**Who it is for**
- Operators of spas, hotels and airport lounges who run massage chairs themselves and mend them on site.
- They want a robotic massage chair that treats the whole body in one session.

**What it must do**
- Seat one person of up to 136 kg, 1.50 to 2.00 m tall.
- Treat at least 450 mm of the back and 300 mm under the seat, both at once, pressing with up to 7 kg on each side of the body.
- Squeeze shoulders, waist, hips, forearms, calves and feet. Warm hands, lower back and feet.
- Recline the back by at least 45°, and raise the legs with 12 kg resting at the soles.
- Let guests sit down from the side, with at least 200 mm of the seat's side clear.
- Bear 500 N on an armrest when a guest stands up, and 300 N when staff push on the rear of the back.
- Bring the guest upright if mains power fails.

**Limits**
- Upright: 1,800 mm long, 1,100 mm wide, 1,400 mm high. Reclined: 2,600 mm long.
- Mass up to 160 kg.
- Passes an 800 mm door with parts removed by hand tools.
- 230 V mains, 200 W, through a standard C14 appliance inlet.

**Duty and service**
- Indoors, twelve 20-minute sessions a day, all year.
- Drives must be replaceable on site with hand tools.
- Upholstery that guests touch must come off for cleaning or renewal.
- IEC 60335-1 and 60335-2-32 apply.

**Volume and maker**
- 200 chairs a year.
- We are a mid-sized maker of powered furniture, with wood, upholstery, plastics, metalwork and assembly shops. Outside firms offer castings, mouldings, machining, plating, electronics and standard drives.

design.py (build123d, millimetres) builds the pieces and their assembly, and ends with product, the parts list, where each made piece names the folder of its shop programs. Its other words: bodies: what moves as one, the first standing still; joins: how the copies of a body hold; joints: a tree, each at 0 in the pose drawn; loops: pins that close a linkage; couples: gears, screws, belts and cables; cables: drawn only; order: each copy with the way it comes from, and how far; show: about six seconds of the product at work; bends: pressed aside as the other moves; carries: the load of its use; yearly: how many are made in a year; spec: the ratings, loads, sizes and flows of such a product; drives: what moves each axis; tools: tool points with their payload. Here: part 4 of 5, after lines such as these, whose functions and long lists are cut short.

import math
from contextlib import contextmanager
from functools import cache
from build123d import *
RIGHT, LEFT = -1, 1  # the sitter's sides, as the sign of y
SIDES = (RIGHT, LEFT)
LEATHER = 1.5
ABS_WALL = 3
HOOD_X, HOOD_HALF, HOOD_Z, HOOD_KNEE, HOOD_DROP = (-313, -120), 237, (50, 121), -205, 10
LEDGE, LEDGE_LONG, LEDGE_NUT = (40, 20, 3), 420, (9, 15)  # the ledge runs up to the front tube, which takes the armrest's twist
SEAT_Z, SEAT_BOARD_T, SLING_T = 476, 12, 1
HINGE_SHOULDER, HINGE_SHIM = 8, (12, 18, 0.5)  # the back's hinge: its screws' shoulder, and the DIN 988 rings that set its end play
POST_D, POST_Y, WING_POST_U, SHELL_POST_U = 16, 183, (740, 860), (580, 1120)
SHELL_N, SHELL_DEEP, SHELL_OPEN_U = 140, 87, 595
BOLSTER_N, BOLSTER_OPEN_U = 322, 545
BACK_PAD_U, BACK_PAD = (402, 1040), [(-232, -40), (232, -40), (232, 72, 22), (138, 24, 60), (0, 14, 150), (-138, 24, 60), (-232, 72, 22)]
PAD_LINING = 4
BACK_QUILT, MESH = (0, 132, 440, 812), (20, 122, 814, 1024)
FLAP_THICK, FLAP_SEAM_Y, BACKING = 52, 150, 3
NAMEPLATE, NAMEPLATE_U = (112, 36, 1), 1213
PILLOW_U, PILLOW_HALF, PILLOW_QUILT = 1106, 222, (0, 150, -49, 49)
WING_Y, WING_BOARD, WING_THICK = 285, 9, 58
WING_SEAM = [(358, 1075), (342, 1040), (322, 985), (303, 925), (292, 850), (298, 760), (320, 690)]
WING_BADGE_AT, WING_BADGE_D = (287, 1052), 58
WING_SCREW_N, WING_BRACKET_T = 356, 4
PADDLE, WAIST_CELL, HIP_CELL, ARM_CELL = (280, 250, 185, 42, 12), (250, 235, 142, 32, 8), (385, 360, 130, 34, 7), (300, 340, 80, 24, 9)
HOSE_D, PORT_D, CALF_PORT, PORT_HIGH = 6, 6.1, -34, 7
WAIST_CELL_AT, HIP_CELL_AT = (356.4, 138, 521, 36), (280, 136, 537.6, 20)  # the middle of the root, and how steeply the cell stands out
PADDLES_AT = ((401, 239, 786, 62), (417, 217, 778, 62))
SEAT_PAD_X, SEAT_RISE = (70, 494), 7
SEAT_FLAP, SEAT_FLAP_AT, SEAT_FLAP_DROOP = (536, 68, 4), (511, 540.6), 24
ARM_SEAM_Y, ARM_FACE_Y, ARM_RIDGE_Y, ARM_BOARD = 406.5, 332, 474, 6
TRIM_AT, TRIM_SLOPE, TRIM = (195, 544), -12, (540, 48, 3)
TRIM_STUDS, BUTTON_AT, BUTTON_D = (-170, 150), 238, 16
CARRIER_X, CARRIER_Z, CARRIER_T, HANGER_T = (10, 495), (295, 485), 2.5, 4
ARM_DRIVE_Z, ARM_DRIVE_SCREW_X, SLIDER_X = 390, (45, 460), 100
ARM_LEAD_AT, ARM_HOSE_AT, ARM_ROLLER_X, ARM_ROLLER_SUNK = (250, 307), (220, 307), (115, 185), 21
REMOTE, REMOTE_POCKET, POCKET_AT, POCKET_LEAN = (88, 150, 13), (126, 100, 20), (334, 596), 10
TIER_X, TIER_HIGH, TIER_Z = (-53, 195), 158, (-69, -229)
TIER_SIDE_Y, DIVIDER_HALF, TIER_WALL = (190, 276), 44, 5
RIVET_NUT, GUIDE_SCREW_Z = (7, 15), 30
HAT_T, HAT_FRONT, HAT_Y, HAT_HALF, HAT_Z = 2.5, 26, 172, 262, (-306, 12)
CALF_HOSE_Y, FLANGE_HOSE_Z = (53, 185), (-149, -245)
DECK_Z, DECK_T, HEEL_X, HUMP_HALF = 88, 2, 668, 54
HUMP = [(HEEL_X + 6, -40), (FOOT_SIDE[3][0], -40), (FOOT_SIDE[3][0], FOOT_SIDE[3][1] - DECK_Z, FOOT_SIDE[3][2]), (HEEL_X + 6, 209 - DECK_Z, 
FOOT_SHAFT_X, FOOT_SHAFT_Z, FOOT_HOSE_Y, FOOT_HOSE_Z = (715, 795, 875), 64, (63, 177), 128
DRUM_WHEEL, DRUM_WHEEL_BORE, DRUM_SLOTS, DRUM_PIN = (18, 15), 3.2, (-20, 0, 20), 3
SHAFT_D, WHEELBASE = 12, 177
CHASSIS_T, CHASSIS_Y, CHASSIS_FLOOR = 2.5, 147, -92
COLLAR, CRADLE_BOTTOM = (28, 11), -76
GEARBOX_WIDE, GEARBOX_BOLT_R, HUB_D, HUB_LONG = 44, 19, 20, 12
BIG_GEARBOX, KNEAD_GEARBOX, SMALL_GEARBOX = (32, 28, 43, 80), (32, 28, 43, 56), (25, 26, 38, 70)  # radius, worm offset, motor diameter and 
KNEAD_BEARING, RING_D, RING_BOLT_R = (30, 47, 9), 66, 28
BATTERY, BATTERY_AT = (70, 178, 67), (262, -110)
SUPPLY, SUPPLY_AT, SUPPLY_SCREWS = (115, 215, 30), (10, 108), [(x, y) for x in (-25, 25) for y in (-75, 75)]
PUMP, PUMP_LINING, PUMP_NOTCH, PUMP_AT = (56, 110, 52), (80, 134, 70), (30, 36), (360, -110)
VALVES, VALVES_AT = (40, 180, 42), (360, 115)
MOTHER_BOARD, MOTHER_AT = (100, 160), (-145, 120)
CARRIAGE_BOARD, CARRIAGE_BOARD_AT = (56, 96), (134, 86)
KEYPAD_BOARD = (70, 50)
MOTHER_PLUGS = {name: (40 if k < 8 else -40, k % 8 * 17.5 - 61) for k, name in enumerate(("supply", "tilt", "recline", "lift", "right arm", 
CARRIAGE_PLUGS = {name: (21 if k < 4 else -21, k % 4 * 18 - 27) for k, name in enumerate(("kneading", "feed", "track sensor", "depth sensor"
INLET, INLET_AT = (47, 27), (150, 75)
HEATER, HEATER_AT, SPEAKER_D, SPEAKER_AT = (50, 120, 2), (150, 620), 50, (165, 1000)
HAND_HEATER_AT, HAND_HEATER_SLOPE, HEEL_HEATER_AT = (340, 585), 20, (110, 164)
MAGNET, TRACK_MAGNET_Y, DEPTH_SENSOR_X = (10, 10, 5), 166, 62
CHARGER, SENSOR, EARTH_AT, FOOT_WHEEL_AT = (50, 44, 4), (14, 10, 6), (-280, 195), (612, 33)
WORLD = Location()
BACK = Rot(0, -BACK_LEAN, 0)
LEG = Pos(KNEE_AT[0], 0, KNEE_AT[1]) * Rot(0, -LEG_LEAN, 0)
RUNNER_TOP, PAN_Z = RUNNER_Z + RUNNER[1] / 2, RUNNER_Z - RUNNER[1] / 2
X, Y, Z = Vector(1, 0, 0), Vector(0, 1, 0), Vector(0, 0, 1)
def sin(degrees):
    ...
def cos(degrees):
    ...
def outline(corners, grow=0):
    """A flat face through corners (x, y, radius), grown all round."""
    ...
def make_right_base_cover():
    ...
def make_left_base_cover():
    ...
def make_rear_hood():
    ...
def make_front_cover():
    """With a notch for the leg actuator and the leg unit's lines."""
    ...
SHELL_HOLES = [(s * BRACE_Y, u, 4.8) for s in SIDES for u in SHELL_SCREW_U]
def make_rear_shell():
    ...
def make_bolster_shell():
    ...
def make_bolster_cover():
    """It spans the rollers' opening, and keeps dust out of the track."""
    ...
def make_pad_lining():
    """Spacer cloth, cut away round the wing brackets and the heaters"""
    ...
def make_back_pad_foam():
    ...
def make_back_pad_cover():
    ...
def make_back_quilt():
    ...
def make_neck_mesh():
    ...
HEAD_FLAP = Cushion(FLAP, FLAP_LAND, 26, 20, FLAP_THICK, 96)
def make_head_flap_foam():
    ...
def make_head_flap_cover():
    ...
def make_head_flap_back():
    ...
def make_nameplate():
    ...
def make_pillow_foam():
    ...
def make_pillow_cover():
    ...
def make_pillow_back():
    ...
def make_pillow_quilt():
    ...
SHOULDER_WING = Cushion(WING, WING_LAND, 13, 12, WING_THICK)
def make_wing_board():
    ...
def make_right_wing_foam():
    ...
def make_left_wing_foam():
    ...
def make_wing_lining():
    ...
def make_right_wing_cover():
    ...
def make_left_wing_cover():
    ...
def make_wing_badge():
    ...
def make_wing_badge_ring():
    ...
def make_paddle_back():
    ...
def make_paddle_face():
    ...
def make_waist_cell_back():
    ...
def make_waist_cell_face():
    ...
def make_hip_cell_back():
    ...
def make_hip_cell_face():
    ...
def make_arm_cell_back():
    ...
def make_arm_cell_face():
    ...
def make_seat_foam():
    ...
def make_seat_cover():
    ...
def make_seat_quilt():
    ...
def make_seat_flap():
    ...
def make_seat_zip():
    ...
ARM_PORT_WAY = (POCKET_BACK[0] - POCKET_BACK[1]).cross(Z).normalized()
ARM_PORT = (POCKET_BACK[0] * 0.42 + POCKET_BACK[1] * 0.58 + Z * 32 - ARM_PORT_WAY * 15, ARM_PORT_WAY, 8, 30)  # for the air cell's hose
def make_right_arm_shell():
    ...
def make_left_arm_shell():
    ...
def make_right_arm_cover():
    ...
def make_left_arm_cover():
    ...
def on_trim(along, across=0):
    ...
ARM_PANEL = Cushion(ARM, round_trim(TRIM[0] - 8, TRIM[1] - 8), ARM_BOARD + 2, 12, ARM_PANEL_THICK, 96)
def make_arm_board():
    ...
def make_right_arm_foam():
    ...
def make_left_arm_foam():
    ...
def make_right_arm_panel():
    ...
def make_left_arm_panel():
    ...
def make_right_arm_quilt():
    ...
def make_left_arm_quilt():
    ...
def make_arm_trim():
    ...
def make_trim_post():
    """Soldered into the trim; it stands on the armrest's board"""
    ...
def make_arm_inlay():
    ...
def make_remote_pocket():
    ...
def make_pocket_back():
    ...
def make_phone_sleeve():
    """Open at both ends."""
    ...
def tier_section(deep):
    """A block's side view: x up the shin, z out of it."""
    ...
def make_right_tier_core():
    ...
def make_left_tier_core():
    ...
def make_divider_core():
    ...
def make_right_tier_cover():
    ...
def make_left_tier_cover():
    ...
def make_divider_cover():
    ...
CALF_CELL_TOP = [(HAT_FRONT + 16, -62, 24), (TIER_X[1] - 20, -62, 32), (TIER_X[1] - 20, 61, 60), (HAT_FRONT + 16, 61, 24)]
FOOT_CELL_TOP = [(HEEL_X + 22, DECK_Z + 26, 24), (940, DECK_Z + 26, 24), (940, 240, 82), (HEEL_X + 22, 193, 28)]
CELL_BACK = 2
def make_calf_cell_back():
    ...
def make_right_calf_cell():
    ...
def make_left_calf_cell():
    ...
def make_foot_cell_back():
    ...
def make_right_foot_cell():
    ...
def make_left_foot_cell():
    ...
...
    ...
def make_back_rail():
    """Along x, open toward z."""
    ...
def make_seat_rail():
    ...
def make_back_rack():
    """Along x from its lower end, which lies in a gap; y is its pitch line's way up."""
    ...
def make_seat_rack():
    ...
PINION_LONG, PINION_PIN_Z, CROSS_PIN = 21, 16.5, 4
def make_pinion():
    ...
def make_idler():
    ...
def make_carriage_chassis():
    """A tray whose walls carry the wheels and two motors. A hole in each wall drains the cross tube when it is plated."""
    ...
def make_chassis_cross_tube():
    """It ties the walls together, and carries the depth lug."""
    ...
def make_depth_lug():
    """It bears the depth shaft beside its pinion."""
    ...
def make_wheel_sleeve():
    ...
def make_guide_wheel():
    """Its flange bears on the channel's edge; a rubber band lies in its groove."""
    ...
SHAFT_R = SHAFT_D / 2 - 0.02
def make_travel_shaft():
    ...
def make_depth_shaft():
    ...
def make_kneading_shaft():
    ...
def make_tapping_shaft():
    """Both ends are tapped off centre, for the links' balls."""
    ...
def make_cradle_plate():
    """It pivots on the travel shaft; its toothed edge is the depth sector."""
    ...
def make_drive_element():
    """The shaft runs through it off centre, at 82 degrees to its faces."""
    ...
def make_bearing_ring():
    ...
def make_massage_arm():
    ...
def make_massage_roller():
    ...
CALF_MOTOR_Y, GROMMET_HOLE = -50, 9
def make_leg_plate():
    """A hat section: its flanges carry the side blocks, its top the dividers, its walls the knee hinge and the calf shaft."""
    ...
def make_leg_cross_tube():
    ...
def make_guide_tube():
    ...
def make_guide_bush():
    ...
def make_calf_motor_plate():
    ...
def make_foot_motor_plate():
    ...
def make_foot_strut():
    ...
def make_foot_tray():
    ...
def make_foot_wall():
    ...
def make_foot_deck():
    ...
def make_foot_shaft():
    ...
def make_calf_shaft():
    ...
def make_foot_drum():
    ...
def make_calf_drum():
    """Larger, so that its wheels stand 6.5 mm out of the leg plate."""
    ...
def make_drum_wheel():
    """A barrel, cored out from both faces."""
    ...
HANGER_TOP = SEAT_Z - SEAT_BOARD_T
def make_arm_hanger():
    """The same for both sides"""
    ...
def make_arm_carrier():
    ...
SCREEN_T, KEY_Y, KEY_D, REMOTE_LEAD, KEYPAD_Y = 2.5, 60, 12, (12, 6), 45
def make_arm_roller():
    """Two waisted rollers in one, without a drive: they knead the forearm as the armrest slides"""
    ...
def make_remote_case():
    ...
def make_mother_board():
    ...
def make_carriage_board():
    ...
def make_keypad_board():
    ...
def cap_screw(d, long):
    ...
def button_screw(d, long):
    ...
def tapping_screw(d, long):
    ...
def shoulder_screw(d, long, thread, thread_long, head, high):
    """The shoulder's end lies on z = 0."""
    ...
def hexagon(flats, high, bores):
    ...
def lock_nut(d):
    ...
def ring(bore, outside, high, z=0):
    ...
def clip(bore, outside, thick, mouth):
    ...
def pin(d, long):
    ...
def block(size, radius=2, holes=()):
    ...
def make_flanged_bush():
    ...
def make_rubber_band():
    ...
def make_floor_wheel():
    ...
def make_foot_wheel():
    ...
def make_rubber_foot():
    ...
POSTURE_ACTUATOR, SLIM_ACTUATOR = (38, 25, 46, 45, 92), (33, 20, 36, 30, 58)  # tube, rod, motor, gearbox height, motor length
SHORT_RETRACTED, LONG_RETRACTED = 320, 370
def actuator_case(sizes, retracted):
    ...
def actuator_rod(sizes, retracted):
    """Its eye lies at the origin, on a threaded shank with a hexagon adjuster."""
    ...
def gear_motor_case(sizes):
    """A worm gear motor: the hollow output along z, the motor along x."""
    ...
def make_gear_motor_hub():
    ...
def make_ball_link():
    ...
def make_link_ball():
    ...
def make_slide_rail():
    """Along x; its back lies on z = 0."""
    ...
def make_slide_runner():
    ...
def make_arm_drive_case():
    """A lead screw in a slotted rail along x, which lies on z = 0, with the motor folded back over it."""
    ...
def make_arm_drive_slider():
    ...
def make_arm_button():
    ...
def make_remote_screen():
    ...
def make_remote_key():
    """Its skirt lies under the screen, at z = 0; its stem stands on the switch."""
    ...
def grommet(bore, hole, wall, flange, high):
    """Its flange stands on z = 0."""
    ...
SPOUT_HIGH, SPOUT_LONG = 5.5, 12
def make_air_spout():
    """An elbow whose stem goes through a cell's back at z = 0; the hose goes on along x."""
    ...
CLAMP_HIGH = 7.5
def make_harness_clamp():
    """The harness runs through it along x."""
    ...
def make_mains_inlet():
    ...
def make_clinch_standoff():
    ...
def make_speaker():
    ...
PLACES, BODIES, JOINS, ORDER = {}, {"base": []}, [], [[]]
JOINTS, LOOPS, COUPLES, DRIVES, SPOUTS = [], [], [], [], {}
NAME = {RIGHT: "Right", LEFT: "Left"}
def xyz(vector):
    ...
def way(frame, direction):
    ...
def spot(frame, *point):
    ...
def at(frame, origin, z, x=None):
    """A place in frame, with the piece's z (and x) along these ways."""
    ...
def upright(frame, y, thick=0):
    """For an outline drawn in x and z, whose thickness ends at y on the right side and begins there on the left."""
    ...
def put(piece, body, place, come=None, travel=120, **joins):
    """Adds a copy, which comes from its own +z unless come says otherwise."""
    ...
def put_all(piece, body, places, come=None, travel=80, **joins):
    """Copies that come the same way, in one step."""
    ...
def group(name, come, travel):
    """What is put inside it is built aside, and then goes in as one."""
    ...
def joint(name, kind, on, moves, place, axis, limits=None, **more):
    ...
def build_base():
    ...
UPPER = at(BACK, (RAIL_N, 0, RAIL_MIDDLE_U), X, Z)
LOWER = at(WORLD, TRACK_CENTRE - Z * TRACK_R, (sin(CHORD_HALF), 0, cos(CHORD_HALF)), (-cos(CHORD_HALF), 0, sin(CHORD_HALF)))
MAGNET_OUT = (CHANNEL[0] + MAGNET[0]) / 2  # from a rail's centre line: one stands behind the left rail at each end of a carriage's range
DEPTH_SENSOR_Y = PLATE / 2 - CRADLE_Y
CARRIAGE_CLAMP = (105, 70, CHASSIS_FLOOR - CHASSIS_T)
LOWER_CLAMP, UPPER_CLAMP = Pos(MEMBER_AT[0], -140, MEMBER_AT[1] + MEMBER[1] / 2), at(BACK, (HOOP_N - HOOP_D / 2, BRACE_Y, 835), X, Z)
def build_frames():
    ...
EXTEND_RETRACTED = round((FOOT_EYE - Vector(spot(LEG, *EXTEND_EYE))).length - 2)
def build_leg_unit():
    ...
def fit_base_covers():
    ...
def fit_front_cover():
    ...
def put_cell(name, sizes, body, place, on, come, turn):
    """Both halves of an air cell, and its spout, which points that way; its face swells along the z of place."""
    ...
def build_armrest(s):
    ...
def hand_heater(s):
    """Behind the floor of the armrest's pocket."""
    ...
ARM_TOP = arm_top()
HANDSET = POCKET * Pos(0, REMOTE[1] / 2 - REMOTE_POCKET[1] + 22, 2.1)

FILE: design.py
def fit_remote():
    with group("remote", way(HANDSET, Y), 160):
        case = put("Remote case", "remote", HANDSET * Rot(0, 0, 90))
        put("Remote lead boot", "remote", at(HANDSET, (REMOTE_LEAD[0], REMOTE[1] / 2, REMOTE_LEAD[1]), Y), press=case)
        put("Keypad board", "remote", HANDSET * Pos(0, KEYPAD_Y, 2), glue=case)  # on insulating tape
        glass = HANDSET * Pos(0, 0, REMOTE[2] - SCREEN_T)
        with group("screen", way(glass, Z), 30):
            put("Remote key", "remote", glass * Pos(0, KEY_Y, 0), way(glass, -Z), glue=put("Remote screen", "remote", glass, glue=case))
    joint("remote", "slide", "right armrest", "remote", HANDSET.position, way(HANDSET, Y), [0, REMOTE_POCKET[1]], loose=True)


def facing(n):
    """For a cushion that lies on the back at n."""
    return at(BACK, (n, 0, 0), X, Y)


def dress_back():
    out = way(BACK, X)
    inside = BOLSTER_N - LEATHER - ABS_WALL
    with group("bolster", out, 250):
        shell = put("Bolster shell", "back", facing(SHELL_N))
        put_all("Speaker", "back", [facing(inside) * Pos(s * SPEAKER_AT[0], SPEAKER_AT[1], 0) for s in SIDES], -out, glue=shell)
        cover = put("Bolster cover", "back", facing(SHELL_N), glue=shell, travel=200)
    put_all("Screw M5x12", "back", [facing(inside + ABS_WALL) * Pos(s * POST_Y, u, 0) for s in SIDES for u in SHELL_POST_U])
    put("Rear shell", "back", at(BACK, (SHELL_N, 0, 0), -X, -Y))
    put_all("Tapping screw", "back", [at(BACK, (SHELL_N - SHELL_DEEP - ABS_WALL, y, u), -X) for y, u, _ in SHELL_HOLES])
    posts = [(s * POST_Y, u) for s in SIDES for u in WING_POST_U]
    put_all("Washer M5", "back", [facing(inside + ABS_WALL) * Pos(y, u, 0) for y, u in posts])
    bracket_n = inside + ABS_WALL + WASHER
    for s in SIDES:
        with group(NAME[s].lower() + " wing", out, 350):
            seat = upright(BACK, s * WING_Y)
            board = put("Wing board", "back", upright(BACK, s * WING_Y, WING_BOARD))
            put_all("Drive-in nut", "back", [at(BACK, (WING_SCREW_N, s * WING_Y, u), Y * s) for u in WING_POST_U], press=board)
            put("Wing lining", "back", upright(BACK, s * (WING_Y - LEATHER), LEATHER), Y * -s, glue=board)
            put("Wing bracket", "back", at(BACK, (bracket_n, 0, sum(WING_POST_U) / 2), X, Y * s), Y * -s)
            put_all("Screw M5x12", "back", [at(BACK, (WING_SCREW_N, s * (WING_Y - WING_BRACKET_T), u), Y * -s) for u in WING_POST_U])
            wing = put(NAME[s] + " wing cover", "back", seat, Y * s, glue=put(NAME[s] + " wing foam", "back", seat, Y * s, glue=board))
            touch = Plane(SHOULDER_WING.tangent(*WING_BADGE_AT))
            badge = at(seat, (touch.origin.X, touch.origin.Y, -s * touch.origin.Z), (touch.z_dir.X, touch.z_dir.Y, -s * touch.z_dir.Z))
            put("Wing badge ring", "back", badge * Pos(0, 0, 10), glue=put("Wing badge", "back", badge, glue=wing))
    put_all("Screw M5x16", "back", [facing(bracket_n + WING_BRACKET_T) * Pos(y, u, 0) for y, u in posts])
    put_all("Heater", "back", [facing(BOLSTER_N) * Pos(s * HEATER_AT[0], HEATER_AT[1], 0) for s in SIDES], sew=cover)

    pad = facing(BOLSTER_N + PAD_LINING)
    with group("back pad", out, 200):
        lining = put("Pad lining", "back", facing(BOLSTER_N), sew=cover)  # zipped on, over the posts' screws
        leather = put("Back pad cover", "back", pad, glue=put("Back pad foam", "back", pad, glue=lining), sew=lining)
        put("Back quilt", "back", pad, glue=leather)
        slope = math.degrees(math.atan2(BACK_PAD[3][1] - BACK_PAD[4][1], BACK_PAD[3][0]))
        for s in SIDES:
            put("Neck mesh", "back", pad * Pos(0, 0, BACK_PAD[4][1]) * Rot(0, -s * slope, 0) * Pos(MESH[0] if s > 0 else -MESH[1], 0, LEATHER), sew=leather)
    with group("head flap", out, 200):
        lining = put("Head flap back", "back", facing(BOLSTER_N), sew=cover)  # zipped on
        seat = facing(BOLSTER_N + BACKING)
        flap = put("Head flap cover", "back", seat, glue=put("Head flap foam", "back", seat, glue=lining), sew=lining)
        seat *= Pos(0, 0, FLAP_THICK + LEATHER)
        put("Nameplate", "back", seat * Pos(0, NAMEPLATE_U, 0), glue=flap)
        seat *= Pos(0, PILLOW_U, 0)
        lining = put("Pillow back", "back", seat, sew=flap)
        seat *= Pos(0, 0, BACKING)
        put("Pillow quilt", "back", seat, glue=put("Pillow cover", "back", seat, glue=put("Pillow foam", "back", seat, glue=lining), sew=lining))
    for s in SIDES:
        put_cell("Waist cell", WAIST_CELL, "back", cell_place(BACK, s, *WAIST_CELL_AT), leather, out, 90)
        on = f"Wing lining-{1 + (s > 0)}"
        for root in PADDLES_AT:
            on = put_cell("Paddle", PADDLE, "back", cell_place(BACK, s, *root), on, way(BACK, (0.4, -s, 0)), 90 + 90 * s)


def cell_place(frame, s, n, y, u, rise):
    """An air cell whose root lies along the back at n, y, u, and which stands out sideways and by rise toward the sitter."""
    return at(frame, (n, s * y, u), (cos(rise), -s * sin(rise), 0), Z * -s)


def dress_seat():
    board = put("Seat board", "seat", Pos(0, 0, HANGER_TOP))
    put("Seat sling", "seat", Pos(0, 0, SEAT_Z), glue=board)  # and stapled
    screws = [Pos(x, s * y, SEAT_Z) for x, y in BOARD_SCREWS for s in SIDES]
    put_all("Washer M6", "seat", screws)
    put_all("Screw M6x25", "seat", [place * Pos(0, 0, WASHER) for place in screws])
    pad = Pos(0, 0, SEAT_Z) * Rot(0, 0, -90)
    with group("seat pad", (0.3, 0, 1), 200):
        cover = put("Seat cover", "seat", pad, glue=put("Seat foam", "seat", pad, glue=board))  # the foam is on hook-and-loop tape, and lifts off the screws
        put("Seat quilt", "seat", pad, glue=cover)
        flap = Pos(SEAT_FLAP_AT[0], 0, SEAT_FLAP_AT[1]) * Rot(0, SEAT_FLAP_DROOP, 0) * Rot(0, 0, -90)
        put("Seat zip", "seat", flap * Pos(0, 31, -0.6) * Rot(-62, 0, 0), -Z, sew=put("Seat flap", "seat", flap, sew=cover))
        for s in SIDES:
            hip = Pos(HIP_CELL_AT[0], s * HIP_CELL_AT[1], HIP_CELL_AT[2]) * Rot(0, -SEAT_RISE + 2, 0) * Rot(0, 0, 90 - 90 * s) * Rot(HIP_CELL_AT[3], 0, 0)
            put_cell("Hip cell", HIP_CELL, "seat", hip, cover, Z, 90 - 90 * s)


build_base()
build_frames()
fit_front_cover()
build_leg_unit()
fit_base_covers()
dress_back()
for hand in SIDES:
    build_armrest(hand)
dress_seat()
fit_remote()



CABLES = []


def on(body, frame, *points):
    return [(body, Vector(spot(frame, *p))) for p in points]


def line(d, finish, *stretches):
    points = [p for stretch in stretches for p in stretch]
    ways = [(points[min(k + 1, len(points) - 1)][1] - p).normalized() + (p - points[max(k - 1, 0)][1]).normalized() if 0 < k < len(points) - 1 else points[k + (k == 0)][1] - points[k - (k > 0)][1] for k, (_, p) in enumerate(points)]
    CABLES.append({"d": d, "finish": finish, "through": [[body, xyz(p), xyz(w.normalized())] for (body, p), w in zip(points, ways)]})


def lead(*stretches, d=5):
    line(d, "black rubber", *stretches)


def hose(*stretches):
    line(HOSE_D, "#22252b plastic", *stretches)


def plug(name):
    x, y = MOTHER_PLUGS[name]
    return on("base", Pos(MOTHER_AT[0] + x, MOTHER_AT[1] + y, PAN_Z), (0, 0, 14), (0, 0, 45))


def port(k):
    return on("base", Pos(VALVES_AT[0] + 18 * (k % 2) - 9, VALVES_AT[1] + 15 * (k // 2) - 75, PAN_Z + VALVES[2]), (0, 0, 0), (0, 0, 18))


def spout(name, copy, body):
    return on(body, SPOUTS[name][copy], (SPOUT_LONG + 14, 0, SPOUT_HIGH), (SPOUT_LONG, 0, SPOUT_HIGH))


def clamped(body, place):
    return on(body, place, *((x, 0, CLAMP_HIGH) for x in (-20, -6, 6, 20)))


def to_seat(s, k):
    """From the mother board over the tilt joint, as the k-th line of that side's loom."""
    lane = Pos(0, 0, 6 * k)
    return on("base", lane, (-92, 130, 66), *[(-70, 20, 140)] * (s < 0), (-50, s * 186, 140)) + on("seat", lane, (50, s * 192, 170))


def from_valves(s, k):
    lane = Pos(0, -s * 7 * k, 0)
    return on("base", lane, (318, 30 + s * 25, 96), *[(308, -140, 112)] * (s < 0), (290, s * 192, 135)) + on("seat", lane, (200, s * 192, 200), (100, s * 192, 225))


def to_back(s, k):
    """Behind the track's hinge, and round the rail into the bolster."""
    return on("seat", Pos(0, -s * 7 * k, 0), (-70, s * 190, 345)) + on("back", BACK * Pos(7 * k, 0, 0), (90, s * 190, 480), (92, s * 186, 575), (85, s * 212, 612), (120, s * 238, 590))


def to_armrest(s, k):
    """Through the seat plate's window and over the base cover, with a bight for the armrest's travel."""
    lane = Pos(-7 * k, 0, 0)
    return on("seat", lane, (105, s * 188, 262), (100, s * 222, 280), (30, s * 228, 400), (15, s * 268, 440), (8, s * 300, 400))


def into_armrest(s, k):
    x, z = ARM_LEAD_AT[0] + 3 * cos(90 * k), ARM_LEAD_AT[1] + 3 * sin(90 * k)
    return on("seat", WORLD, (30, s * 302, 300 - 6 * k)) + on(NAME[s].lower() + " armrest", WORLD, (x - 70, s * 304, 270 - 6 * k), (x - 8, s * 308, z - 4), (x, s * 321, z), (x, s * 329, z), (x, s * 340, z), (x, s * 352, z), (x, s * 385, z + 30))


def to_leg(k):
    """Round a bight in the base, which pays out as the leg unit rises, then through the front cover's notch and the leg cover's window."""
    across, lift = k % 4 * 7, k // 4 * 7
    x, y = 418 + across, 116 + across
    bight = (x, 110, 100 + lift), (x, -70, 100 + lift), (x, lift - 135, 165), (x, -70, 230 - lift), (x, 50, 230 - lift), (452, y - 8, 226 + lift / 2)
    return on("base", WORLD, *bight, (478, y + 6, 258 + lift)) + on("leg", LEG * Pos(0, y, lift), (-92, 0, -176), (-62, 0, -174))


def to_foot(k):
    """With a bight behind the heels, for the leg's extension."""
    y = 95 - 7 * k
    return on("leg", LEG, (-44, y + 20, -200), (-46, y + 6, -300)) + on("foot", WORLD, (572, y, 110), (600, y, 42), (634, y, 75), (632, y, 130))


def motor_end(piece, copy, body, *point):
    """Where a lead enters a motor, from straight behind it."""
    return on(body, PLACES[piece][copy - 1], *point)


def gear_motor_end(piece, copy, body, sizes, straight=16):
    radius, offset, _, long = sizes
    return motor_end(piece + " motor", copy, body, (radius + long + 4 + straight, -offset, 0), (radius + long + 4, -offset, 0))


def actuator_end(piece, copy, name, sizes):
    top = 18 + sizes[3] + sizes[4]
    return motor_end(piece + " actuator case", copy, name + " actuator", (0, sizes[2] + 25, top + 30), (0, sizes[2], top + 18), (0, sizes[2], top))


def lay_base():
    rear, top = SUPPLY_AT[0] - SUPPLY[0] / 2 + 10, PAN_Z + SUPPLY[2]
    inlet = (HOOD_X[0] + 26, *INLET_AT)
    lead(on("base", WORLD, inlet, (-250, 190, 72), (-120, 212, 66), (rear, 200, top + 20), (rear, 200, top)), d=7)
    line(3, "#7fa52c plastic", on("base", WORLD, (inlet[0], inlet[1] + 12, inlet[2] - 8), (-268, 180, 60), (*EARTH_AT, PAN_Z + 24), (*EARTH_AT, PAN_Z + 8)))
    lead(plug("supply"), on("base", WORLD, (rear, 60, top + 20), (rear, 60, top)))
    lead(on("base", WORLD, (55, 15, top), (62, 10, top + 16), (200, -8, 66), (235, -20, 102), (BATTERY_AT[0] - 25, -40, 100), (BATTERY_AT[0] - 25, -40, PAN_Z + BATTERY[2])))
    floor = on("base", WORLD, (-60, 216, 62), (200, 216, 58), (330, 216, 45))
    lead(plug("valves"), floor, on("base", WORLD, (VALVES_AT[0], 217, 40), (VALVES_AT[0], VALVES_AT[1] + VALVES[1] / 2, 40)))
    lead(plug("pump"), on("base", WORLD, (-60, 226, 56), (380, 228, 56), (425, 150, 28), (428, PUMP_AT[1] + 30, 26), (412, PUMP_AT[1] + 6, 26), (PUMP_AT[0] + PUMP[0] / 2, PUMP_AT[1] + 6, 26)))
    hose(on("base", WORLD, (PUMP_AT[0] + PUMP[0] / 2, PUMP_AT[1] - 4, 42), (412, PUMP_AT[1] - 4, 42), (436, -70, 42), (400, -5, 38), (VALVES_AT[0], 5, 38), (VALVES_AT[0], VALVES_AT[1] - VALVES[1] / 2, 38)))
    lead(plug("tilt"), on("base", WORLD, (-75, 0, 130), (-50, -150, 145)), actuator_end("Short", 1, "tilt", POSTURE_ACTUATOR))
    lead(plug("recline"), on("base", WORLD, (-90, 100, 150)), actuator_end("Short", 2, "recline", POSTURE_ACTUATOR))
    lead(plug("lift"), to_seat(LEFT, 0), on("seat", WORLD, (250, 190, 190)), actuator_end("Long", 1, "lift", POSTURE_ACTUATOR))


def lay_carriage(name, frame, copy, feed):
    body, cradle = name + " carriage", name + " cradle"

    def socket(which):
        x, y = CARRIAGE_PLUGS[which]
        return on(body, frame * Pos(CARRIAGE_BOARD_AT[0] + x, CARRIAGE_BOARD_AT[1] + y, CHASSIS_FLOOR), (0, 0, 12), (0, 0, 28))

    lead(plug(name), feed, clamped(body, at(frame, CARRIAGE_CLAMP, -Z)), on(body, frame, (172, 74, -101), (186, 76, -76), (172, 77, -56)), socket("feed")[::-1], d=7)
    lead(socket("travel"), on(body, frame, (135, 112, -52)), gear_motor_end("Travel", copy, body, BIG_GEARBOX), d=4)
    lead(socket("depth"), on(body, frame, (98, 46, -72), (88, 28, -85), (80, -30, -85), (40, -108, -76)), gear_motor_end("Depth", copy, body, BIG_GEARBOX), d=4)
    bight = on(body, frame, (155, 62, -48), (157, 76, -32), (168, 95, -24), (190, 99, -22), (204, 80, -22), (205, 50, -24)) + on(cradle, frame, (204, 20, -28), (200, 7, -28))  # it pays out as the rollers swing forward
    lead(socket("kneading"), bight, gear_motor_end("Kneading", copy, cradle, KNEAD_GEARBOX, 7), d=4)
    lead(socket("tapping"), on(body, frame, (92, 66, -80), (30, 45, -84), (-60, 36, -66)), gear_motor_end("Tapping", copy, cradle, SMALL_GEARBOX), d=4)
    lead(socket("depth sensor"), on(body, frame, (172, 104, -62), (172, 40, -84), (140, 6, -88), (105, -16, -90), *((DEPTH_SENSOR_X + x, DEPTH_SENSOR_Y, -89.5) for x in (20, SENSOR[0] / 2))), d=2.5)
    lead(socket("track sensor"), on(body, frame, (172, 84, -62), (170, 55, -80), (155, 28, -84), (100, 14, -85), (40, 14, -85), (27, -50, -84), (25, -105, -82), (-6, -130, -72), (-24, -146, -60), (-29, -153, -46), *((x, -152.5, -MAGNET_OUT) for x in (-18, -SENSOR[0] / 2))), d=2.5)


def lay_leg():
    for k, name in enumerate(("extension", "calf", "foot", "heaters", "heaters")):
        trunk = plug(name) + on("base", Pos(0, -6 * k, 0), (-60, 200, 74), (250, 202, 70), (395, 205, 100)) + to_leg(k)
        if name == "extension":
            lead(trunk, on("leg", LEG, (-44, 92, -186)), actuator_end("Leg", 1, "extension", SLIM_ACTUATOR))
        elif name == "calf":
            lead(trunk, on("leg", LEG, (-20, 100, -150), (10, 40, -125), (10, -20, -105)), gear_motor_end("Roller", 1, "leg", SMALL_GEARBOX))
        elif name == "foot":
            lead(trunk, to_foot(0), on("foot", WORLD, (640, 108, 150), (652, 100, 100), (660, 50, 60), (680, 12, 58), (686, 0, 78)), gear_motor_end("Roller", 2, "foot", SMALL_GEARBOX)[1:])
        else:
            s = SIDES[k % 2]
            lead(trunk, to_foot(k - 2), on("foot", WORLD, (645, 30 + s * 10, 160), (652, s * 95, HEEL_HEATER_AT[1]), (HEEL_X - DECK_T - HEATER[2], s * HEEL_HEATER_AT[0], HEEL_HEATER_AT[1])), d=4)
    for k, (s, outer) in enumerate((s, outer) for s in SIDES for outer in (0, 1)):
        y = s * (TIER_SIDE_Y[0] - CELL_BACK - PORT_HIGH if outer else CALF_HOSE_Y[0])
        for tier, z in enumerate(TIER_Z):
            z += CALF_PORT
            if outer:
                hole = (s * CALF_HOSE_Y[1], FLANGE_HOSE_Z[tier])
                behind = [(-70, s * 118, -168 - 45 * tier), (-73, hole[0] - s * 16, hole[1]), *((x, *hole) for x in (-67, -58, -50)), (12, y, z)]
            else:
                inward = [(-44, 100, -180), (-42, 66, -215), (-22, 58, -258), (4, 20, -275)] if tier else [(-30, 95, -160), (-8, 72, -128), (4, 25, -112)]
                behind = [*inward[: len(inward) - (s > 0)], (1, y + 16 * (s < 0), z), (13, y, z), (20, y, z)]
            inlet = [(x, y, z) for x in (HAT_FRONT + 4, CALF_CELL_TOP[0][0] - 6, CALF_CELL_TOP[0][0] + 2)]
            hose(port(14 + 2 * k + tier), to_leg(5 + 2 * k + tier)[: -1 if outer else None], on("leg", LEG, *behind, *inlet))
        y = s * FOOT_HOSE_Y[outer]
        inlet = [(x, y, FOOT_HOSE_Z) for x in (HEEL_X - 14, HEEL_X - 6, HEEL_X + 4, FOOT_CELL_TOP[0][0] + 4)]
        hose(port(10 + k), to_leg(13 + k), to_foot(3 + k), on("foot", WORLD, *[(640, 20, FOOT_HOSE_Z + 26 + 7 * outer)] * (s < 0), (640, y - 18 * s, FOOT_HOSE_Z + 8), *inlet))


def lay_side(s):
    arm, first = NAME[s].lower() + " armrest", 5 * (s > 0)
    rising = on("back", BACK, (200, s * 245, 560))
    lead(plug("heaters"), to_seat(s, 1), to_back(s, 0), rising, on("back", BACK, (290, s * 215, 520), (312, s * 165, 518), (324, s * HEATER_AT[0], 535), (324, s * HEATER_AT[0], HEATER_AT[1] - HEATER[1] / 2)), d=3)
    lead(plug("sound"), to_seat(s, 2), to_back(s, 1), on("back", BACK, (200, s * 240, 700), (280, s * 230, 930), (292, s * 185, 985), (BOLSTER_N - 22, s * SPEAKER_AT[0], SPEAKER_AT[1])), d=3)
    side = s > 0
    for k, (n, y, _, _) in enumerate(PADDLES_AT):
        down = (220, s * (252 - 7 * k), 535), (330, s * (252 - 7 * k), 525), *[((375, s * 250, 590), (n + 8, s * (y + 17), 650)), ((390, s * 248, 595), (404, s * 236, 640), (416, s * 231, 690))][k]
        hose(port(first + k), from_valves(s, 4 * k), to_back(s, 2 + 2 * k), on("back", BACK, *down), spout("Paddle", 2 * side + k, "back"))
    hose(port(first + 2), from_valves(s, 1), to_back(s, 3), on("back", BACK, (220, s * 240, 510), (330, s * 252, 485), (392, s * 252, 500)), spout("Waist cell", side, "back"))
    hose(port(first + 3), from_valves(s, 2), to_armrest(s, 0)[:3], on("seat", WORLD, (30, s * 245, 485), (56, s * 235, 520), (96, s * 200, 526)), spout("Hip cell", side, "seat"))
    x, z = ARM_HOSE_AT
    bight = on("seat", WORLD, (0, s * 302, 290)) + on(arm, WORLD, (x - 70, s * 298, 250), (x - 6, s * 306, z - 6), *((x, s * y, z) for y in (321, 329, 340, 350)), (x - 30, s * 372, z + 18), (10, s * 372, 345))
    through = [ARM_PORT[0] + ARM_PORT_WAY * along for along in (44, 25, 6)]
    hose(port(first + 4), from_valves(s, 3), to_armrest(s, 1), bight, on(arm, WORLD, (-70, s * 372, 600), *((p.X, s * (ARM_SEAM_Y - p.Z), p.Y) for p in through), (80, s * 376, 722)), spout("Arm cell", side, arm))
    button = on_trim(BUTTON_AT)
    ends = [[(170, s * 384, 380), (135, s * 382.5, ARM_DRIVE_Z)], [(button[0] - 15, s * 380, button[1] - 30), (button[0], s * 398, button[1]), (button[0], s * (ARM_RIDGE_Y + TRIM[2] - 28), button[1])], [(300, s * 400, 480), *(spot(hand_heater(s), -HEATER[0] / 2 - below, 0, HEATER[2]) for below in (30, 0))]]
    if s == LEFT:
        ends.append([(120, 388, 470), (-55, 385, 600), (-20, 385, 740), (30, 385, 764), (100, 382, 753), spot(ARM_TOP, -CHARGER[0] / 2, 0, -7)])
    for k, end in enumerate(ends):
        lead(plug(NAME[s].lower() + " arm"), to_seat(s, 3 + k), to_armrest(s, 2 + k), into_armrest(s, k), on(arm, WORLD, *end), d=3)


def lay_remote():
    over = on("right armrest", WORLD, (300, -408, 728), (272, -360, 732), (250, -324, 718), (215, -312, 660))
    lead(plug("remote"), to_seat(RIGHT, 7), to_armrest(RIGHT, 6)[:3], on("seat", WORLD, (-10, -280, 480), (65, -302, 520)), over[::-1], on("remote", HANDSET, *((REMOTE_LEAD[0], REMOTE[1] / 2 + out, REMOTE_LEAD[1]) for out in (30, 15, -7))), d=4.5)
    socket = HANDSET * Pos(0, KEYPAD_Y - KEYPAD_BOARD[1] / 2, 5)
    lead(on("remote", socket, (0, 2, 0), (0, -12, 0), (0, -22, 2)), on("remote", HANDSET, (0, -8, REMOTE[2] - SCREEN_T)), d=2)  # the screen's tail


def stitch(body, frame, points):
    line(1.6, "#ddd0c6 fabric", on(body, frame, *map(tuple, points)))


def cushion_seam(cushion, row, s):
    """Round a cushion, at one of the points of its section."""
    ring = [p + (Z - up * up.Z).normalized() * LEATHER for p, up in (cushion.section(*spoke)[row] for spoke in cushion.spokes())]
    return [(p.X, p.Y, -s * p.Z) for p in ring + ring[:1]]


def crown_seam(cushion, points, s):
    return [(x, y, -s * (cushion.height(x, y) + LEATHER)) for x, y in points]


def pad_seam(section, end, radius):
    """Along the middle of a pad's rounded edge, at y = end."""
    inset = radius * (1 - cos(45)) - LEATHER * cos(45)
    ring = outline(section, -inset).outer_wire().positions([k / 44 for k in range(44)])
    start = min(range(44), key=lambda k: ring[k].Y)
    return [(p.X, end - math.copysign(inset, end - 10), p.Y) for p in ring[start:] + ring[:start] if p.Y > 0]


def stitch_seams(s):
    wing, arm, armrest = upright(BACK, s * WING_Y), upright(WORLD, s * ARM_SEAM_Y), NAME[s].lower() + " armrest"
    stitch("back", wing, cushion_seam(SHOULDER_WING, 3, s))
    stitch("back", wing, crown_seam(SHOULDER_WING, WING_SEAM, s))
    stitch(armrest, arm, cushion_seam(ARM_PANEL, 2, s))
    stitch("foot", upright(WORLD, s * FOOT_PAD_Y), cushion_seam(FOOT_PAD, 2, s))
    stitch("foot", Pos(0, 0, DECK_Z), pad_seam(HUMP, s * (HUMP_HALF - LEATHER), 12))
    stitch("back", facing(BOLSTER_N + BACKING), crown_seam(HEAD_FLAP, [(s * FLAP_SEAM_Y, u) for u in range(1170, 1241, 14)], RIGHT))
    for z in TIER_Z:
        stitch("leg", at(LEG, (HAT_FRONT, 0, z), X, Z), pad_seam(tier_section(TIER_X[1] - HAT_FRONT), s * (DIVIDER_HALF - LEATHER), 14))
        for end, radius in ((LEATHER, 12), (TIER_SIDE_Y[1] - TIER_SIDE_Y[0] - LEATHER, 26)):
            stitch("leg", at(LEG, (TIER_X[0], s * TIER_SIDE_Y[0], z), X, Z), [(x, -s * y, h) for x, y, h in pad_seam(tier_section(TIER_X[1] - TIER_X[0]), end, radius)])


lay_base()
# Each carriage's harness is clamped at both ends, with a bight between that is longer than its travel asks
lay_carriage("lower", LOWER, 1, to_seat(RIGHT, 0)[:3] + clamped("seat", LOWER_CLAMP) + on("seat", WORLD, (268, -128, 158), (314, -90, 214), (230, -70, 252)))
lay_carriage("upper", UPPER, 2, to_seat(RIGHT, 8) + on("seat", WORLD, (-70, -150, 345)) + on("back", BACK, (100, -75, 560), (121, 60, 670), (121, 100, 730)) + clamped("back", UPPER_CLAMP) + on("back", BACK, (106, 75, 888), (119, 35, 850), (123, 15, 770), (123, -30, 735), (123, -70, 790)))
lay_leg()
for hand in SIDES:
    lay_side(hand)
    stitch_seams(hand)
lay_remote()


def copies(piece, shape):
    return [shape.moved(place) for place in PLACES[piece]]


if __name__ == "__main__":
    assembly = Compound(children=[
        *copies("Base runner", make_base_runner()),  # Base runner
        *copies("Base cross tube", make_base_cross_tube()),  # Base cross tube
        *copies("Clevis", make_clevis()),  # Clevis
        *copies("Wheel spacer", make_wheel_spacer()),  # Wheel spacer
        *copies("Foot spacer", make_foot_spacer()),  # Foot spacer
        *copies("Front strut", make_front_strut()),  # Front strut
        *copies("Rear strut", make_rear_strut()),  # Rear strut
        *copies("Trestle top", make_trestle_top()),  # Trestle top
        *copies("Tilt lug", make_tilt_lug()),  # Tilt lug
        *copies("Floor pan", make_floor_pan()),  # Floor pan
        *copies("Flanged bush", make_flanged_bush()),  # Flanged bush
        *copies("Rubber foot", make_rubber_foot()),  # Rubber foot
        *copies("Lock nut M8", lock_nut(8)),  # Lock nut M8
        *copies("Floor wheel", make_floor_wheel()),  # Floor wheel
        *copies("Wheel bolt", cap_screw(8, 80)),  # Wheel bolt
        *copies("Mains inlet", make_mains_inlet()),  # Mains inlet

        *copies("Power supply", block(SUPPLY, 1, [((x, y, 0), Z, 4, 6) for x, y in SUPPLY_SCREWS])),  # Power supply
        *copies("Valve bank", block(VALVES, 2, [((0, s * 70, 0), Z, 4, 6) for s in SIDES])),  # Valve bank
        *copies("Screw M4x6", button_screw(4, 6)),  # Screw M4x6
        *copies("Board standoff", make_clinch_standoff()),  # Board standoff
        *copies("Mother board", make_mother_board()),  # Mother board
        *copies("Screw M3x6", button_screw(3, 6)),  # Screw M3x6
        *copies("Screw M4x10", button_screw(4, 10)),  # Screw M4x10
        *copies("Earth nut", lock_nut(4)),  # Earth nut
        *copies("Battery", block(BATTERY, 3)),  # Battery
        *copies("Battery strap", make_battery_strap()),  # Battery strap
        *copies("Air pump", block(PUMP, 5)),  # Air pump
        *copies("Pump lining", make_pump_lining()),  # Pump lining
        *copies("Pump cover", make_pump_cover()),  # Pump cover
        *copies("Short tapping screw", tapping_screw(4.2, 9.5)),  # Short tapping screw
        *copies("Seat plate", make_seat_plate()),  # Seat plate
        *copies("Seat member", make_seat_member()),  # Seat member
        *copies("Frame cross tube", make_frame_cross_tube()),  # Frame cross tube
        *copies("Seat rail", make_seat_rail()),  # Seat rail
        *copies("Trunnion pad", make_trunnion_pad()),  # Trunnion pad
        *copies("Trunnion", make_trunnion()),  # Trunnion
        *copies("Seat ledge", make_seat_ledge()),  # Seat ledge
        *copies("Knee lug", make_knee_lug()),  # Knee lug
        *copies("Harness clamp", make_harness_clamp()),  # Harness clamp
        *copies("Ledge rivet nut", ring(6, *LEDGE_NUT)),  # Ledge rivet nut
        *copies("Seat rack", make_seat_rack()),  # Seat rack
        *copies("Rack screw", tapping_screw(2.9, 9.5)),  # Rack screw
        *copies("Magnet", block(MAGNET, 0.3)),  # Magnet
        *copies("Carriage chassis", make_carriage_chassis()),  # Carriage chassis
        *copies("Wheel sleeve", make_wheel_sleeve()),  # Wheel sleeve
        *copies("Chassis cross tube", make_chassis_cross_tube()),  # Chassis cross tube
        *copies("Depth lug", make_depth_lug()),  # Depth lug
        *copies("Shaft bush", ring(SHAFT_D + 0.02, 16.03, 12)),  # Shaft bush
        *copies("Carriage board", make_carriage_board()),  # Carriage board
        *copies("Hall sensor", block(SENSOR, 1)),  # Hall sensor
        *copies("Travel motor", gear_motor_case(BIG_GEARBOX)),  # Travel motor
        *copies("Travel motor hub", make_gear_motor_hub()),  # Travel motor hub
        *copies("Screw M5x12", button_screw(5, 12)),  # Screw M5x12
        *copies("Cradle plate", make_cradle_plate()),  # Cradle plate
        *copies("Kneading motor", gear_motor_case(KNEAD_GEARBOX)),  # Kneading motor
        *copies("Kneading motor hub", make_gear_motor_hub()),  # Kneading motor hub
        *copies("Tapping motor", gear_motor_case(SMALL_GEARBOX)),  # Tapping motor
        *copies("Tapping motor hub", make_gear_motor_hub()),  # Tapping motor hub
        *copies("Kneading shaft", make_kneading_shaft()),  # Kneading shaft
        *copies("Cross pin", pin(CROSS_PIN, 20)),  # Cross pin
        *copies("Tapping shaft", make_tapping_shaft()),  # Tapping shaft
        *copies("Bearing ring", make_bearing_ring()),  # Bearing ring
        *copies("Kneading bearing inner ring", ring(KNEAD_BEARING[0], 38.4, KNEAD_BEARING[2])),  # Kneading bearing inner ring
        *copies("Kneading bearing outer ring", ring(38.5, *KNEAD_BEARING[1:])),  # Kneading bearing outer ring
        *copies("Massage arm", make_massage_arm()),  # Massage arm
        *copies("Drive element", make_drive_element()),  # Drive element
        *copies("Element circlip", clip(28.6, 36, 1.5, 3)),  # Element circlip
        *copies("Massage roller", make_massage_roller()),  # Massage roller
        *copies("Roller axle", shoulder_screw(8, 25, 6, 11, 13, 5.5)),  # Roller axle
        *copies("Lock nut M6", lock_nut(6)),  # Lock nut M6
        *copies("Long cross pin", pin(CROSS_PIN, 30)),  # Long cross pin
        *copies("Ball link", make_ball_link()),  # Ball link
        *copies("Link ball", make_link_ball()),  # Link ball
        *copies("Screw M5x25", button_screw(5, 25)),  # Screw M5x25
        *copies("Screw M5x20", cap_screw(5, 20)),  # Screw M5x20
        *copies("Lock nut M5", lock_nut(5)),  # Lock nut M5
        *copies("Depth motor", gear_motor_case(BIG_GEARBOX)),  # Depth motor
        *copies("Depth motor hub", make_gear_motor_hub()),  # Depth motor hub
        *copies("Depth shaft", make_depth_shaft()),  # Depth shaft
        *copies("Pinion", make_pinion()),  # Pinion
        *copies("Shaft collar", clip(2 * SHAFT_R, *COLLAR, 1.5)),  # Shaft collar
        *copies("Travel shaft", make_travel_shaft()),  # Travel shaft
        *copies("Guide wheel", make_guide_wheel()),  # Guide wheel
        *copies("Rubber band", make_rubber_band()),  # Rubber band
        *copies("Wheel circlip", clip(21, 27, 1.2, 3)),  # Wheel circlip
        *copies("Short actuator case", actuator_case(POSTURE_ACTUATOR, SHORT_RETRACTED)),  # Short actuator case
        *copies("Short actuator rod", actuator_rod(POSTURE_ACTUATOR, SHORT_RETRACTED)),  # Short actuator rod
        *copies("Clevis bolt", cap_screw(10, 50)),  # Clevis bolt
        *copies("Lock nut M10", lock_nut(10)),  # Lock nut M10
        *copies("Long actuator case", actuator_case(POSTURE_ACTUATOR, LONG_RETRACTED)),  # Long actuator case
        *copies("Long actuator rod", actuator_rod(POSTURE_ACTUATOR, LONG_RETRACTED)),  # Long actuator rod
        *copies("Pivot screw", shoulder_screw(12, 6, 10, 16, 18, 8)),  # Pivot screw
        *copies("Back rail", make_back_rail()),  # Back rail
        *copies("Back hoop", make_back_hoop()),  # Back hoop
        *copies("Back brace", make_back_brace()),  # Back brace
        *copies("Post strip", make_post_strip()),  # Post strip
        *copies("Bolster post", make_bolster_post()),  # Bolster post
        *copies("Lever spacer", make_lever_spacer()),  # Lever spacer
        *copies("Lever plate", make_lever_plate()),  # Lever plate
        *copies("Lever tube", make_lever_tube()),  # Lever tube
        *copies("Back rack", make_back_rack()),  # Back rack
        *copies("Hinge shim", ring(*HINGE_SHIM)),  # Hinge shim
        *copies("Hinge screw", shoulder_screw(12, HINGE_SHOULDER, 10, 16, 18, 8)),  # Hinge screw
        *copies("Front cover", make_front_cover()),  # Front cover
        *copies("Tapping screw", tapping_screw(4.2, 13)),  # Tapping screw
        *copies("Leg plate", make_leg_plate()),  # Leg plate
        *copies("Leg cross tube", make_leg_cross_tube()),  # Leg cross tube
        *copies("Guide tube", make_guide_tube()),  # Guide tube
        *copies("Calf motor plate", make_calf_motor_plate()),  # Calf motor plate
        *copies("Guide bush", make_guide_bush()),  # Guide bush
        *copies("Washer M5", ring(5.3, 15, WASHER)),  # Washer M5
        *copies("Screw M5x6", button_screw(5, 6)),  # Screw M5x6
        *copies("Hose grommet", grommet(6.4, GROMMET_HOLE, HAT_T, 12, 1.5)),  # Hose grommet
        *copies("Roller motor", gear_motor_case(SMALL_GEARBOX)),  # Roller motor
        *copies("Roller motor hub", make_gear_motor_hub()),  # Roller motor hub
        *copies("Divider core", make_divider_core()),  # Divider core
        *copies("Rivet nut", ring(5, *RIVET_NUT)),  # Rivet nut
        *copies("Divider cover", make_divider_cover()),  # Divider cover
        *copies("Leg actuator case", actuator_case(SLIM_ACTUATOR, EXTEND_RETRACTED)),  # Leg actuator case
        *copies("Leg actuator rod", actuator_rod(SLIM_ACTUATOR, EXTEND_RETRACTED)),  # Leg actuator rod
        *copies("Calf drum", make_calf_drum()),  # Calf drum
        *copies("Drum wheel", make_drum_wheel()),  # Drum wheel
        *copies("Drum pin", pin(DRUM_PIN, 65)),  # Drum pin
        *copies("Calf shaft", make_calf_shaft()),  # Calf shaft
        *copies("Calf liner", make_calf_liner()),  # Calf liner
        *copies("Knee binding", make_knee_binding()),  # Knee binding
        *copies("Calf cell back", make_calf_cell_back()),  # Calf cell back
        *copies("Right calf cell", make_right_calf_cell()),  # Right calf cell
        *copies("Right tier core", make_right_tier_core()),  # Right tier core
        *copies("Right tier cover", make_right_tier_cover()),  # Right tier cover
        *copies("Left calf cell", make_left_calf_cell()),  # Left calf cell
        *copies("Left tier core", make_left_tier_core()),  # Left tier core
        *copies("Left tier cover", make_left_tier_cover()),  # Left tier cover
        *copies("Calf trim", make_calf_trim()),  # Calf trim
        *copies("Calf inlay", make_calf_inlay()),  # Calf inlay
        *copies("Calf badge", make_calf_badge()),  # Calf badge
        *copies("Foot tray", make_foot_tray()),  # Foot tray
        *copies("Foot strut", make_foot_strut()),  # Foot strut
        *copies("Foot motor plate", make_foot_motor_plate()),  # Foot motor plate
        *copies("Foot wall", make_foot_wall()),  # Foot wall
        *copies("Foot deck", make_foot_deck()),  # Foot deck
        *copies("Idler", make_idler()),  # Idler
        *copies("Idler axle", shoulder_screw(8, 12, 6, 11, 13, 5.5)),  # Idler axle
        *copies("Foot drum", make_foot_drum()),  # Foot drum
        *copies("Foot shaft", make_foot_shaft()),  # Foot shaft
        *copies("Shaft clip", clip(9, 18.5, 1.1, 7.6)),  # Shaft clip
        *copies("Foot wheel", make_foot_wheel()),  # Foot wheel
        *copies("Heater", block(HEATER, 0.5)),  # Heater
        *copies("Toe foam", make_toe_foam()),  # Toe foam
        *copies("Toe cover", make_toe_cover()),  # Toe cover
        *copies("Right foot foam", make_right_foot_foam()),  # Right foot foam
        *copies("Right foot cover", make_right_foot_cover()),  # Right foot cover
        *copies("Sole pad", make_sole_pad()),  # Sole pad
        *copies("Left foot foam", make_left_foot_foam()),  # Left foot foam
        *copies("Left foot cover", make_left_foot_cover()),  # Left foot cover
        *copies("Foot hump foam", make_foot_hump_foam()),  # Foot hump foam
        *copies("Foot hump cover", make_foot_hump_cover()),  # Foot hump cover
        *copies("Foot cell back", make_foot_cell_back()),  # Foot cell back
        *copies("Left foot cell", make_left_foot_cell()),  # Left foot cell
        *copies("Right foot cell", make_right_foot_cell()),  # Right foot cell
        *copies("Leg rear cover", make_leg_rear_cover()),  # Leg rear cover
        *copies("Heel cover", make_heel_cover()),  # Heel cover
        *copies("Rear hood", make_rear_hood()),  # Rear hood
        *copies("Right base cover", make_right_base_cover()),  # Right base cover
        *copies("Left base cover", make_left_base_cover()),  # Left base cover
        *copies("Bolster shell", make_bolster_shell()),  # Bolster shell
        *copies("Speaker", make_speaker()),  # Speaker
        *copies("Bolster cover", make_bolster_cover()),  # Bolster cover
        *copies("Rear shell", make_rear_shell()),  # Rear shell
        *copies("Wing board", make_wing_board()),  # Wing board
        *copies("Drive-in nut", ring(5, 8, WING_BOARD)),  # Drive-in nut
        *copies("Wing lining", make_wing_lining()),  # Wing lining
        *copies("Wing bracket", make_wing_bracket()),  # Wing bracket
        *copies("Right wing foam", make_right_wing_foam()),  # Right wing foam
        *copies("Right wing cover", make_right_wing_cover()),  # Right wing cover
        *copies("Wing badge", make_wing_badge()),  # Wing badge
        *copies("Wing badge ring", make_wing_badge_ring()),  # Wing badge ring
        *copies("Left wing foam", make_left_wing_foam()),  # Left wing foam
        *copies("Left wing cover", make_left_wing_cover()),  # Left wing cover
        *copies("Screw M5x16", button_screw(5, 16)),  # Screw M5x16
        *copies("Pad lining", make_pad_lining()),  # Pad lining
        *copies("Back pad foam", make_back_pad_foam()),  # Back pad foam
        *copies("Back pad cover", make_back_pad_cover()),  # Back pad cover
        *copies("Back quilt", make_back_quilt()),  # Back quilt
        *copies("Neck mesh", make_neck_mesh()),  # Neck mesh
        *copies("Head flap back", make_head_flap_back()),  # Head flap back
        *copies("Head flap foam", make_head_flap_foam()),  # Head flap foam
        *copies("Head flap cover", make_head_flap_cover()),  # Head flap cover
        *copies("Nameplate", make_nameplate()),  # Nameplate
        *copies("Pillow back", make_pillow_back()),  # Pillow back
        *copies("Pillow foam", make_pillow_foam()),  # Pillow foam
        *copies("Pillow cover", make_pillow_cover()),  # Pillow cover
        *copies("Pillow quilt", make_pillow_quilt()),  # Pillow quilt
        *copies("Waist cell back", make_waist_cell_back()),  # Waist cell back
        *copies("Air spout", make_air_spout()),  # Air spout
        *copies("Waist cell face", make_waist_cell_face()),  # Waist cell face
        *copies("Paddle back", make_paddle_back()),  # Paddle back
        *copies("Paddle face", make_paddle_face()),  # Paddle face
        *copies("Arm carrier", make_arm_carrier()),  # Arm carrier
        *copies("Lead grommet", grommet(10, 12, CARRIER_T, 16, 1.5)),  # Lead grommet
        *copies("Slide rail", make_slide_rail()),  # Slide rail
        *copies("Slide runner", make_slide_runner()),  # Slide runner
        *copies("Arm drive case", make_arm_drive_case()),  # Arm drive case
        *copies("Arm drive slider", make_arm_drive_slider()),  # Arm drive slider
        *copies("Arm hanger", make_arm_hanger()),  # Arm hanger
        *copies("Screw M5x8", button_screw(5, 8)),  # Screw M5x8
        *copies("Right arm shell", make_right_arm_shell()),  # Right arm shell
        *copies("Right arm cover", make_right_arm_cover()),  # Right arm cover
        *copies("Arm cell back", make_arm_cell_back()),  # Arm cell back
        *copies("Arm cell face", make_arm_cell_face()),  # Arm cell face
        *copies("Arm board", make_arm_board()),  # Arm board
        *copies("Arm standoff", hexagon(8, 70, [((0, 0, 0), Z, 5, 12), ((0, 0, 70), -Z, 5, 12)])),  # Arm standoff
        *copies("Arm roller", make_arm_roller()),  # Arm roller
        *copies("Arm roller axle", shoulder_screw(8, 50, 6, 18, 13, 5.5)),  # Arm roller axle
        *copies("Right arm foam", make_right_arm_foam()),  # Right arm foam
        *copies("Right arm panel", make_right_arm_panel()),  # Right arm panel
        *copies("Right arm quilt", make_right_arm_quilt()),  # Right arm quilt
        *copies("Arm trim", make_arm_trim()),  # Arm trim
        *copies("Trim post", make_trim_post()),  # Trim post
        *copies("Arm inlay", make_arm_inlay()),  # Arm inlay
        *copies("Arm button", make_arm_button()),  # Arm button
        *copies("Button nut", hexagon(19, 3, [((0, 0, 0), Z, BUTTON_D, 3)])),  # Button nut
        *copies("Pocket back", make_pocket_back()),  # Pocket back
        *copies("Remote pocket", make_remote_pocket()),  # Remote pocket
        *copies("Screw M6x16", button_screw(6, 16)),  # Screw M6x16
        *copies("Left arm shell", make_left_arm_shell()),  # Left arm shell
        *copies("Left arm cover", make_left_arm_cover()),  # Left arm cover
        *copies("Phone sleeve", make_phone_sleeve()),  # Phone sleeve
        *copies("Phone charger", block(CHARGER, 1)),  # Phone charger
        *copies("Left arm foam", make_left_arm_foam()),  # Left arm foam
        *copies("Left arm panel", make_left_arm_panel()),  # Left arm panel
        *copies("Left arm quilt", make_left_arm_quilt()),  # Left arm quilt
        *copies("Seat board", make_seat_board()),  # Seat board
        *copies("Seat sling", make_seat_sling()),  # Seat sling
        *copies("Washer M6", ring(6.4, 18, WASHER)),  # Washer M6
        *copies("Screw M6x25", button_screw(6, 25)),  # Screw M6x25
        *copies("Seat foam", make_seat_foam()),  # Seat foam
        *copies("Seat cover", make_seat_cover()),  # Seat cover
        *copies("Seat quilt", make_seat_quilt()),  # Seat quilt
        *copies("Seat flap", make_seat_flap()),  # Seat flap
        *copies("Seat zip", make_seat_zip()),  # Seat zip
        *copies("Hip cell back", make_hip_cell_back()),  # Hip cell back
        *copies("Hip cell face", make_hip_cell_face()),  # Hip cell face
        *copies("Remote case", make_remote_case()),  # Remote case
        *copies("Remote lead boot", grommet(4.6, 7, 4, 9, 14)),  # Remote lead boot
        *copies("Keypad board", make_keypad_board()),  # Keypad board
        *copies("Remote screen", make_remote_screen()),  # Remote screen
        *copies("Remote key", make_remote_key()),  # Remote key
    ])


def made(material, finish, *names, **more):
    return {name: {"folder": name.lower().replace(" ", "_"), "material": material, "finish": finish, **more} for name in names}


def both(name):
    return "Right " + name, "Left " + name


def tapped(d, start, end, male=False):
    return {"male": male, "d": d, "pitch": {4: 0.7, 5: 0.8, 6: 1, 8: 1.25, 10: 1.5, 16: 1}[d], "from": list(start), "to": list(end)}


def bought(name, material, finish, grams, *threads):
    return {"bought": name, "material": material, "finish": finish, "grams": grams, **({"threads": list(threads)} if threads else {})}


def actuator_pieces(kind, name, case_grams, rod_grams):
    return {kind + " case": bought(name, "aluminium and steel", "black paint", case_grams), kind + " rod": bought(name, "stainless steel", "chrome", rod_grams)}


def motor_pieces(kind, name, grams):
    holes = [tapped(5, (a * GEARBOX_BOLT_R, 0, b * GEARBOX_WIDE / 2), (a * GEARBOX_BOLT_R, 0, b * (GEARBOX_WIDE / 2 - 12))) for a in SIDES for b in SIDES]
    name += ", 12 mm hollow shaft"
    return {kind + " motor": bought(name, "aluminium and steel", "aluminium", grams, *holes), kind + " motor hub": bought(name, "steel", "steel", 110)}


def show(*moves):
    pose = {drive["joint"]: 0 for drive in DRIVES}
    return [{"move": (pose := pose | move), "seconds": seconds} for seconds, move in moves]


BEIGE, NAVY, BLACK, STEEL = "#b39a8c leather", "#1b1f2b fabric", "#17191f plastic", "mild steel S235"
SLIDE_NAME = "partial-extension ball slide 45 x 450, opens 310, 60 kg, tapped M5"
ARM_DRIVE_NAME = "track linear actuator 24 V 1.2 A, 300 N, 30 mm/s, stroke 300, with end switches"
LINK_NAME = "ball-jointed link, 75 mm, with two balls bored 5 mm, 25 degrees each way"
BEARING_NAME = "sealed ball bearing 6906-2RS, 30 x 47 x 9"
SLING_LIFTERS = ("Massage roller", "Massage arm", "Roller axle", "Lock nut M6", "Cradle plate", "Kneading motor")

PIECES = {
    **made(STEEL, "black paint", "Base runner", "Wheel spacer", "Foot spacer", "Base cross tube", "Front strut", "Rear strut", "Trestle top", "Tilt lug", "Floor pan", "Clevis", "Seat plate", "Trunnion pad", "Trunnion", "Seat member", "Frame cross tube", "Seat ledge", "Knee lug", "Seat rail", "Back rail", "Lever spacer", "Lever plate", "Lever tube", "Back hoop", "Back brace", "Post strip", "Bolster post"),
    **made(STEEL, "#b39a8c paint", "Wing bracket"),
    **made(STEEL, "black paint", "Leg plate", "Leg cross tube", "Guide tube", "Calf motor plate", "Foot motor plate", "Foot strut", "Foot tray", "Foot wall", "Foot deck", "Arm hanger", "Arm carrier"),
    **made(STEEL, "zinc steel", "Battery strap", "Pump cover", "Carriage chassis", "Wheel sleeve", "Chassis cross tube", "Depth lug", "Cradle plate"),
    **made(STEEL, "gold", "Massage arm"),
    **made("steel C45", "blackened steel", "Travel shaft", "Depth shaft", "Kneading shaft", "Tapping shaft", "Pinion"),
    **made("stainless steel 303", "stainless steel", "Foot shaft", "Calf shaft"),
    **made("aluminium 6061-T6", "aluminium", "Bearing ring", "Drive element"),
    **made("PA6", "#efeadb plastic", "Foot drum", "Calf drum"),
    **made("acetal (POM)", "white plastic", "Back rack", "Seat rack", "Idler", "Guide wheel", "Guide bush", "Drum wheel", "Massage roller", "Arm roller"),
    **made("ABS", BLACK, *both("base cover"), "Rear hood", "Front cover", "Rear shell", "Bolster shell", *both("arm shell"), "Leg rear cover", "Heel cover"),
    **made("PA6", BLACK, *both("tier core"), "Divider core"),
    **made("plywood", "birch", "Seat board", "Wing board", "Arm board"),
    **made("foam", "#e6dfc2 foam", "Back pad foam", "Head flap foam", "Pillow foam", "Seat foam", *both("wing foam"), *both("arm foam"), *both("foot foam"), "Foot hump foam", "Toe foam", "Pump lining"),
    **made("foam", BEIGE, "Back quilt", "Pillow quilt", "Seat quilt", *both("arm quilt")),
    **made("leather", BEIGE, "Bolster cover", "Back pad cover", "Head flap cover", "Pillow cover", "Seat cover", "Seat flap", *both("wing cover"), "Wing lining", *both("arm cover"), *both("arm panel"), "Remote pocket", "Pocket back", "Phone sleeve"),
    **made("leather", BEIGE, *both("tier cover"), "Divider cover", "Knee binding", *both("foot cover"), "Foot hump cover", "Toe cover", "Paddle back", "Waist cell back", "Waist cell face", "Hip cell back", "Hip cell face", "Arm cell back"),
    **made("fabric", NAVY, "Paddle face", "Arm cell face", *both("calf cell"), *both("foot cell"), "Calf cell back", "Foot cell back", "Calf liner", "Sole pad", "Neck mesh", "Seat zip", "Seat sling", "Pad lining", "Head flap back", "Pillow back"),
    **made("brass C260", "gold", "Arm trim", "Calf trim", "Calf badge", "Nameplate"),
    **made("brass C360", "gold", "Wing badge ring"),
    **made("brass C360", "brass", "Trim post"),
    **made("aluminium 6061-T6", "#9aa3b0 paint", "Wing badge"),
    **made("aluminium 6061-T6", "gold", "Remote case"),
    **made("walnut", "#4a2013 paint", "Arm inlay", "Calf inlay"),
    **made("FR4", "green", "Mother board", "Carriage board", "Keypad board"),
    **actuator_pieces("Short actuator", "electric linear actuator 24 V 3 A, 6000 N, 5 mm/s, stroke 150, with end switches and pulse counter", 1416, 564),
    **actuator_pieces("Long actuator", "electric linear actuator 24 V 3 A, 6000 N, 5 mm/s, stroke 200, with end switches and pulse counter", 1500, 660),
    **actuator_pieces("Leg actuator", "electric linear actuator 24 V 1.5 A, 750 N, 15 mm/s, stroke 210, with end switches and pulse counter", 760, 330),
    **motor_pieces("Travel", "worm gear motor 24 V 2.5 A, 22 rpm, 10 N m, with Hall encoder", 980),
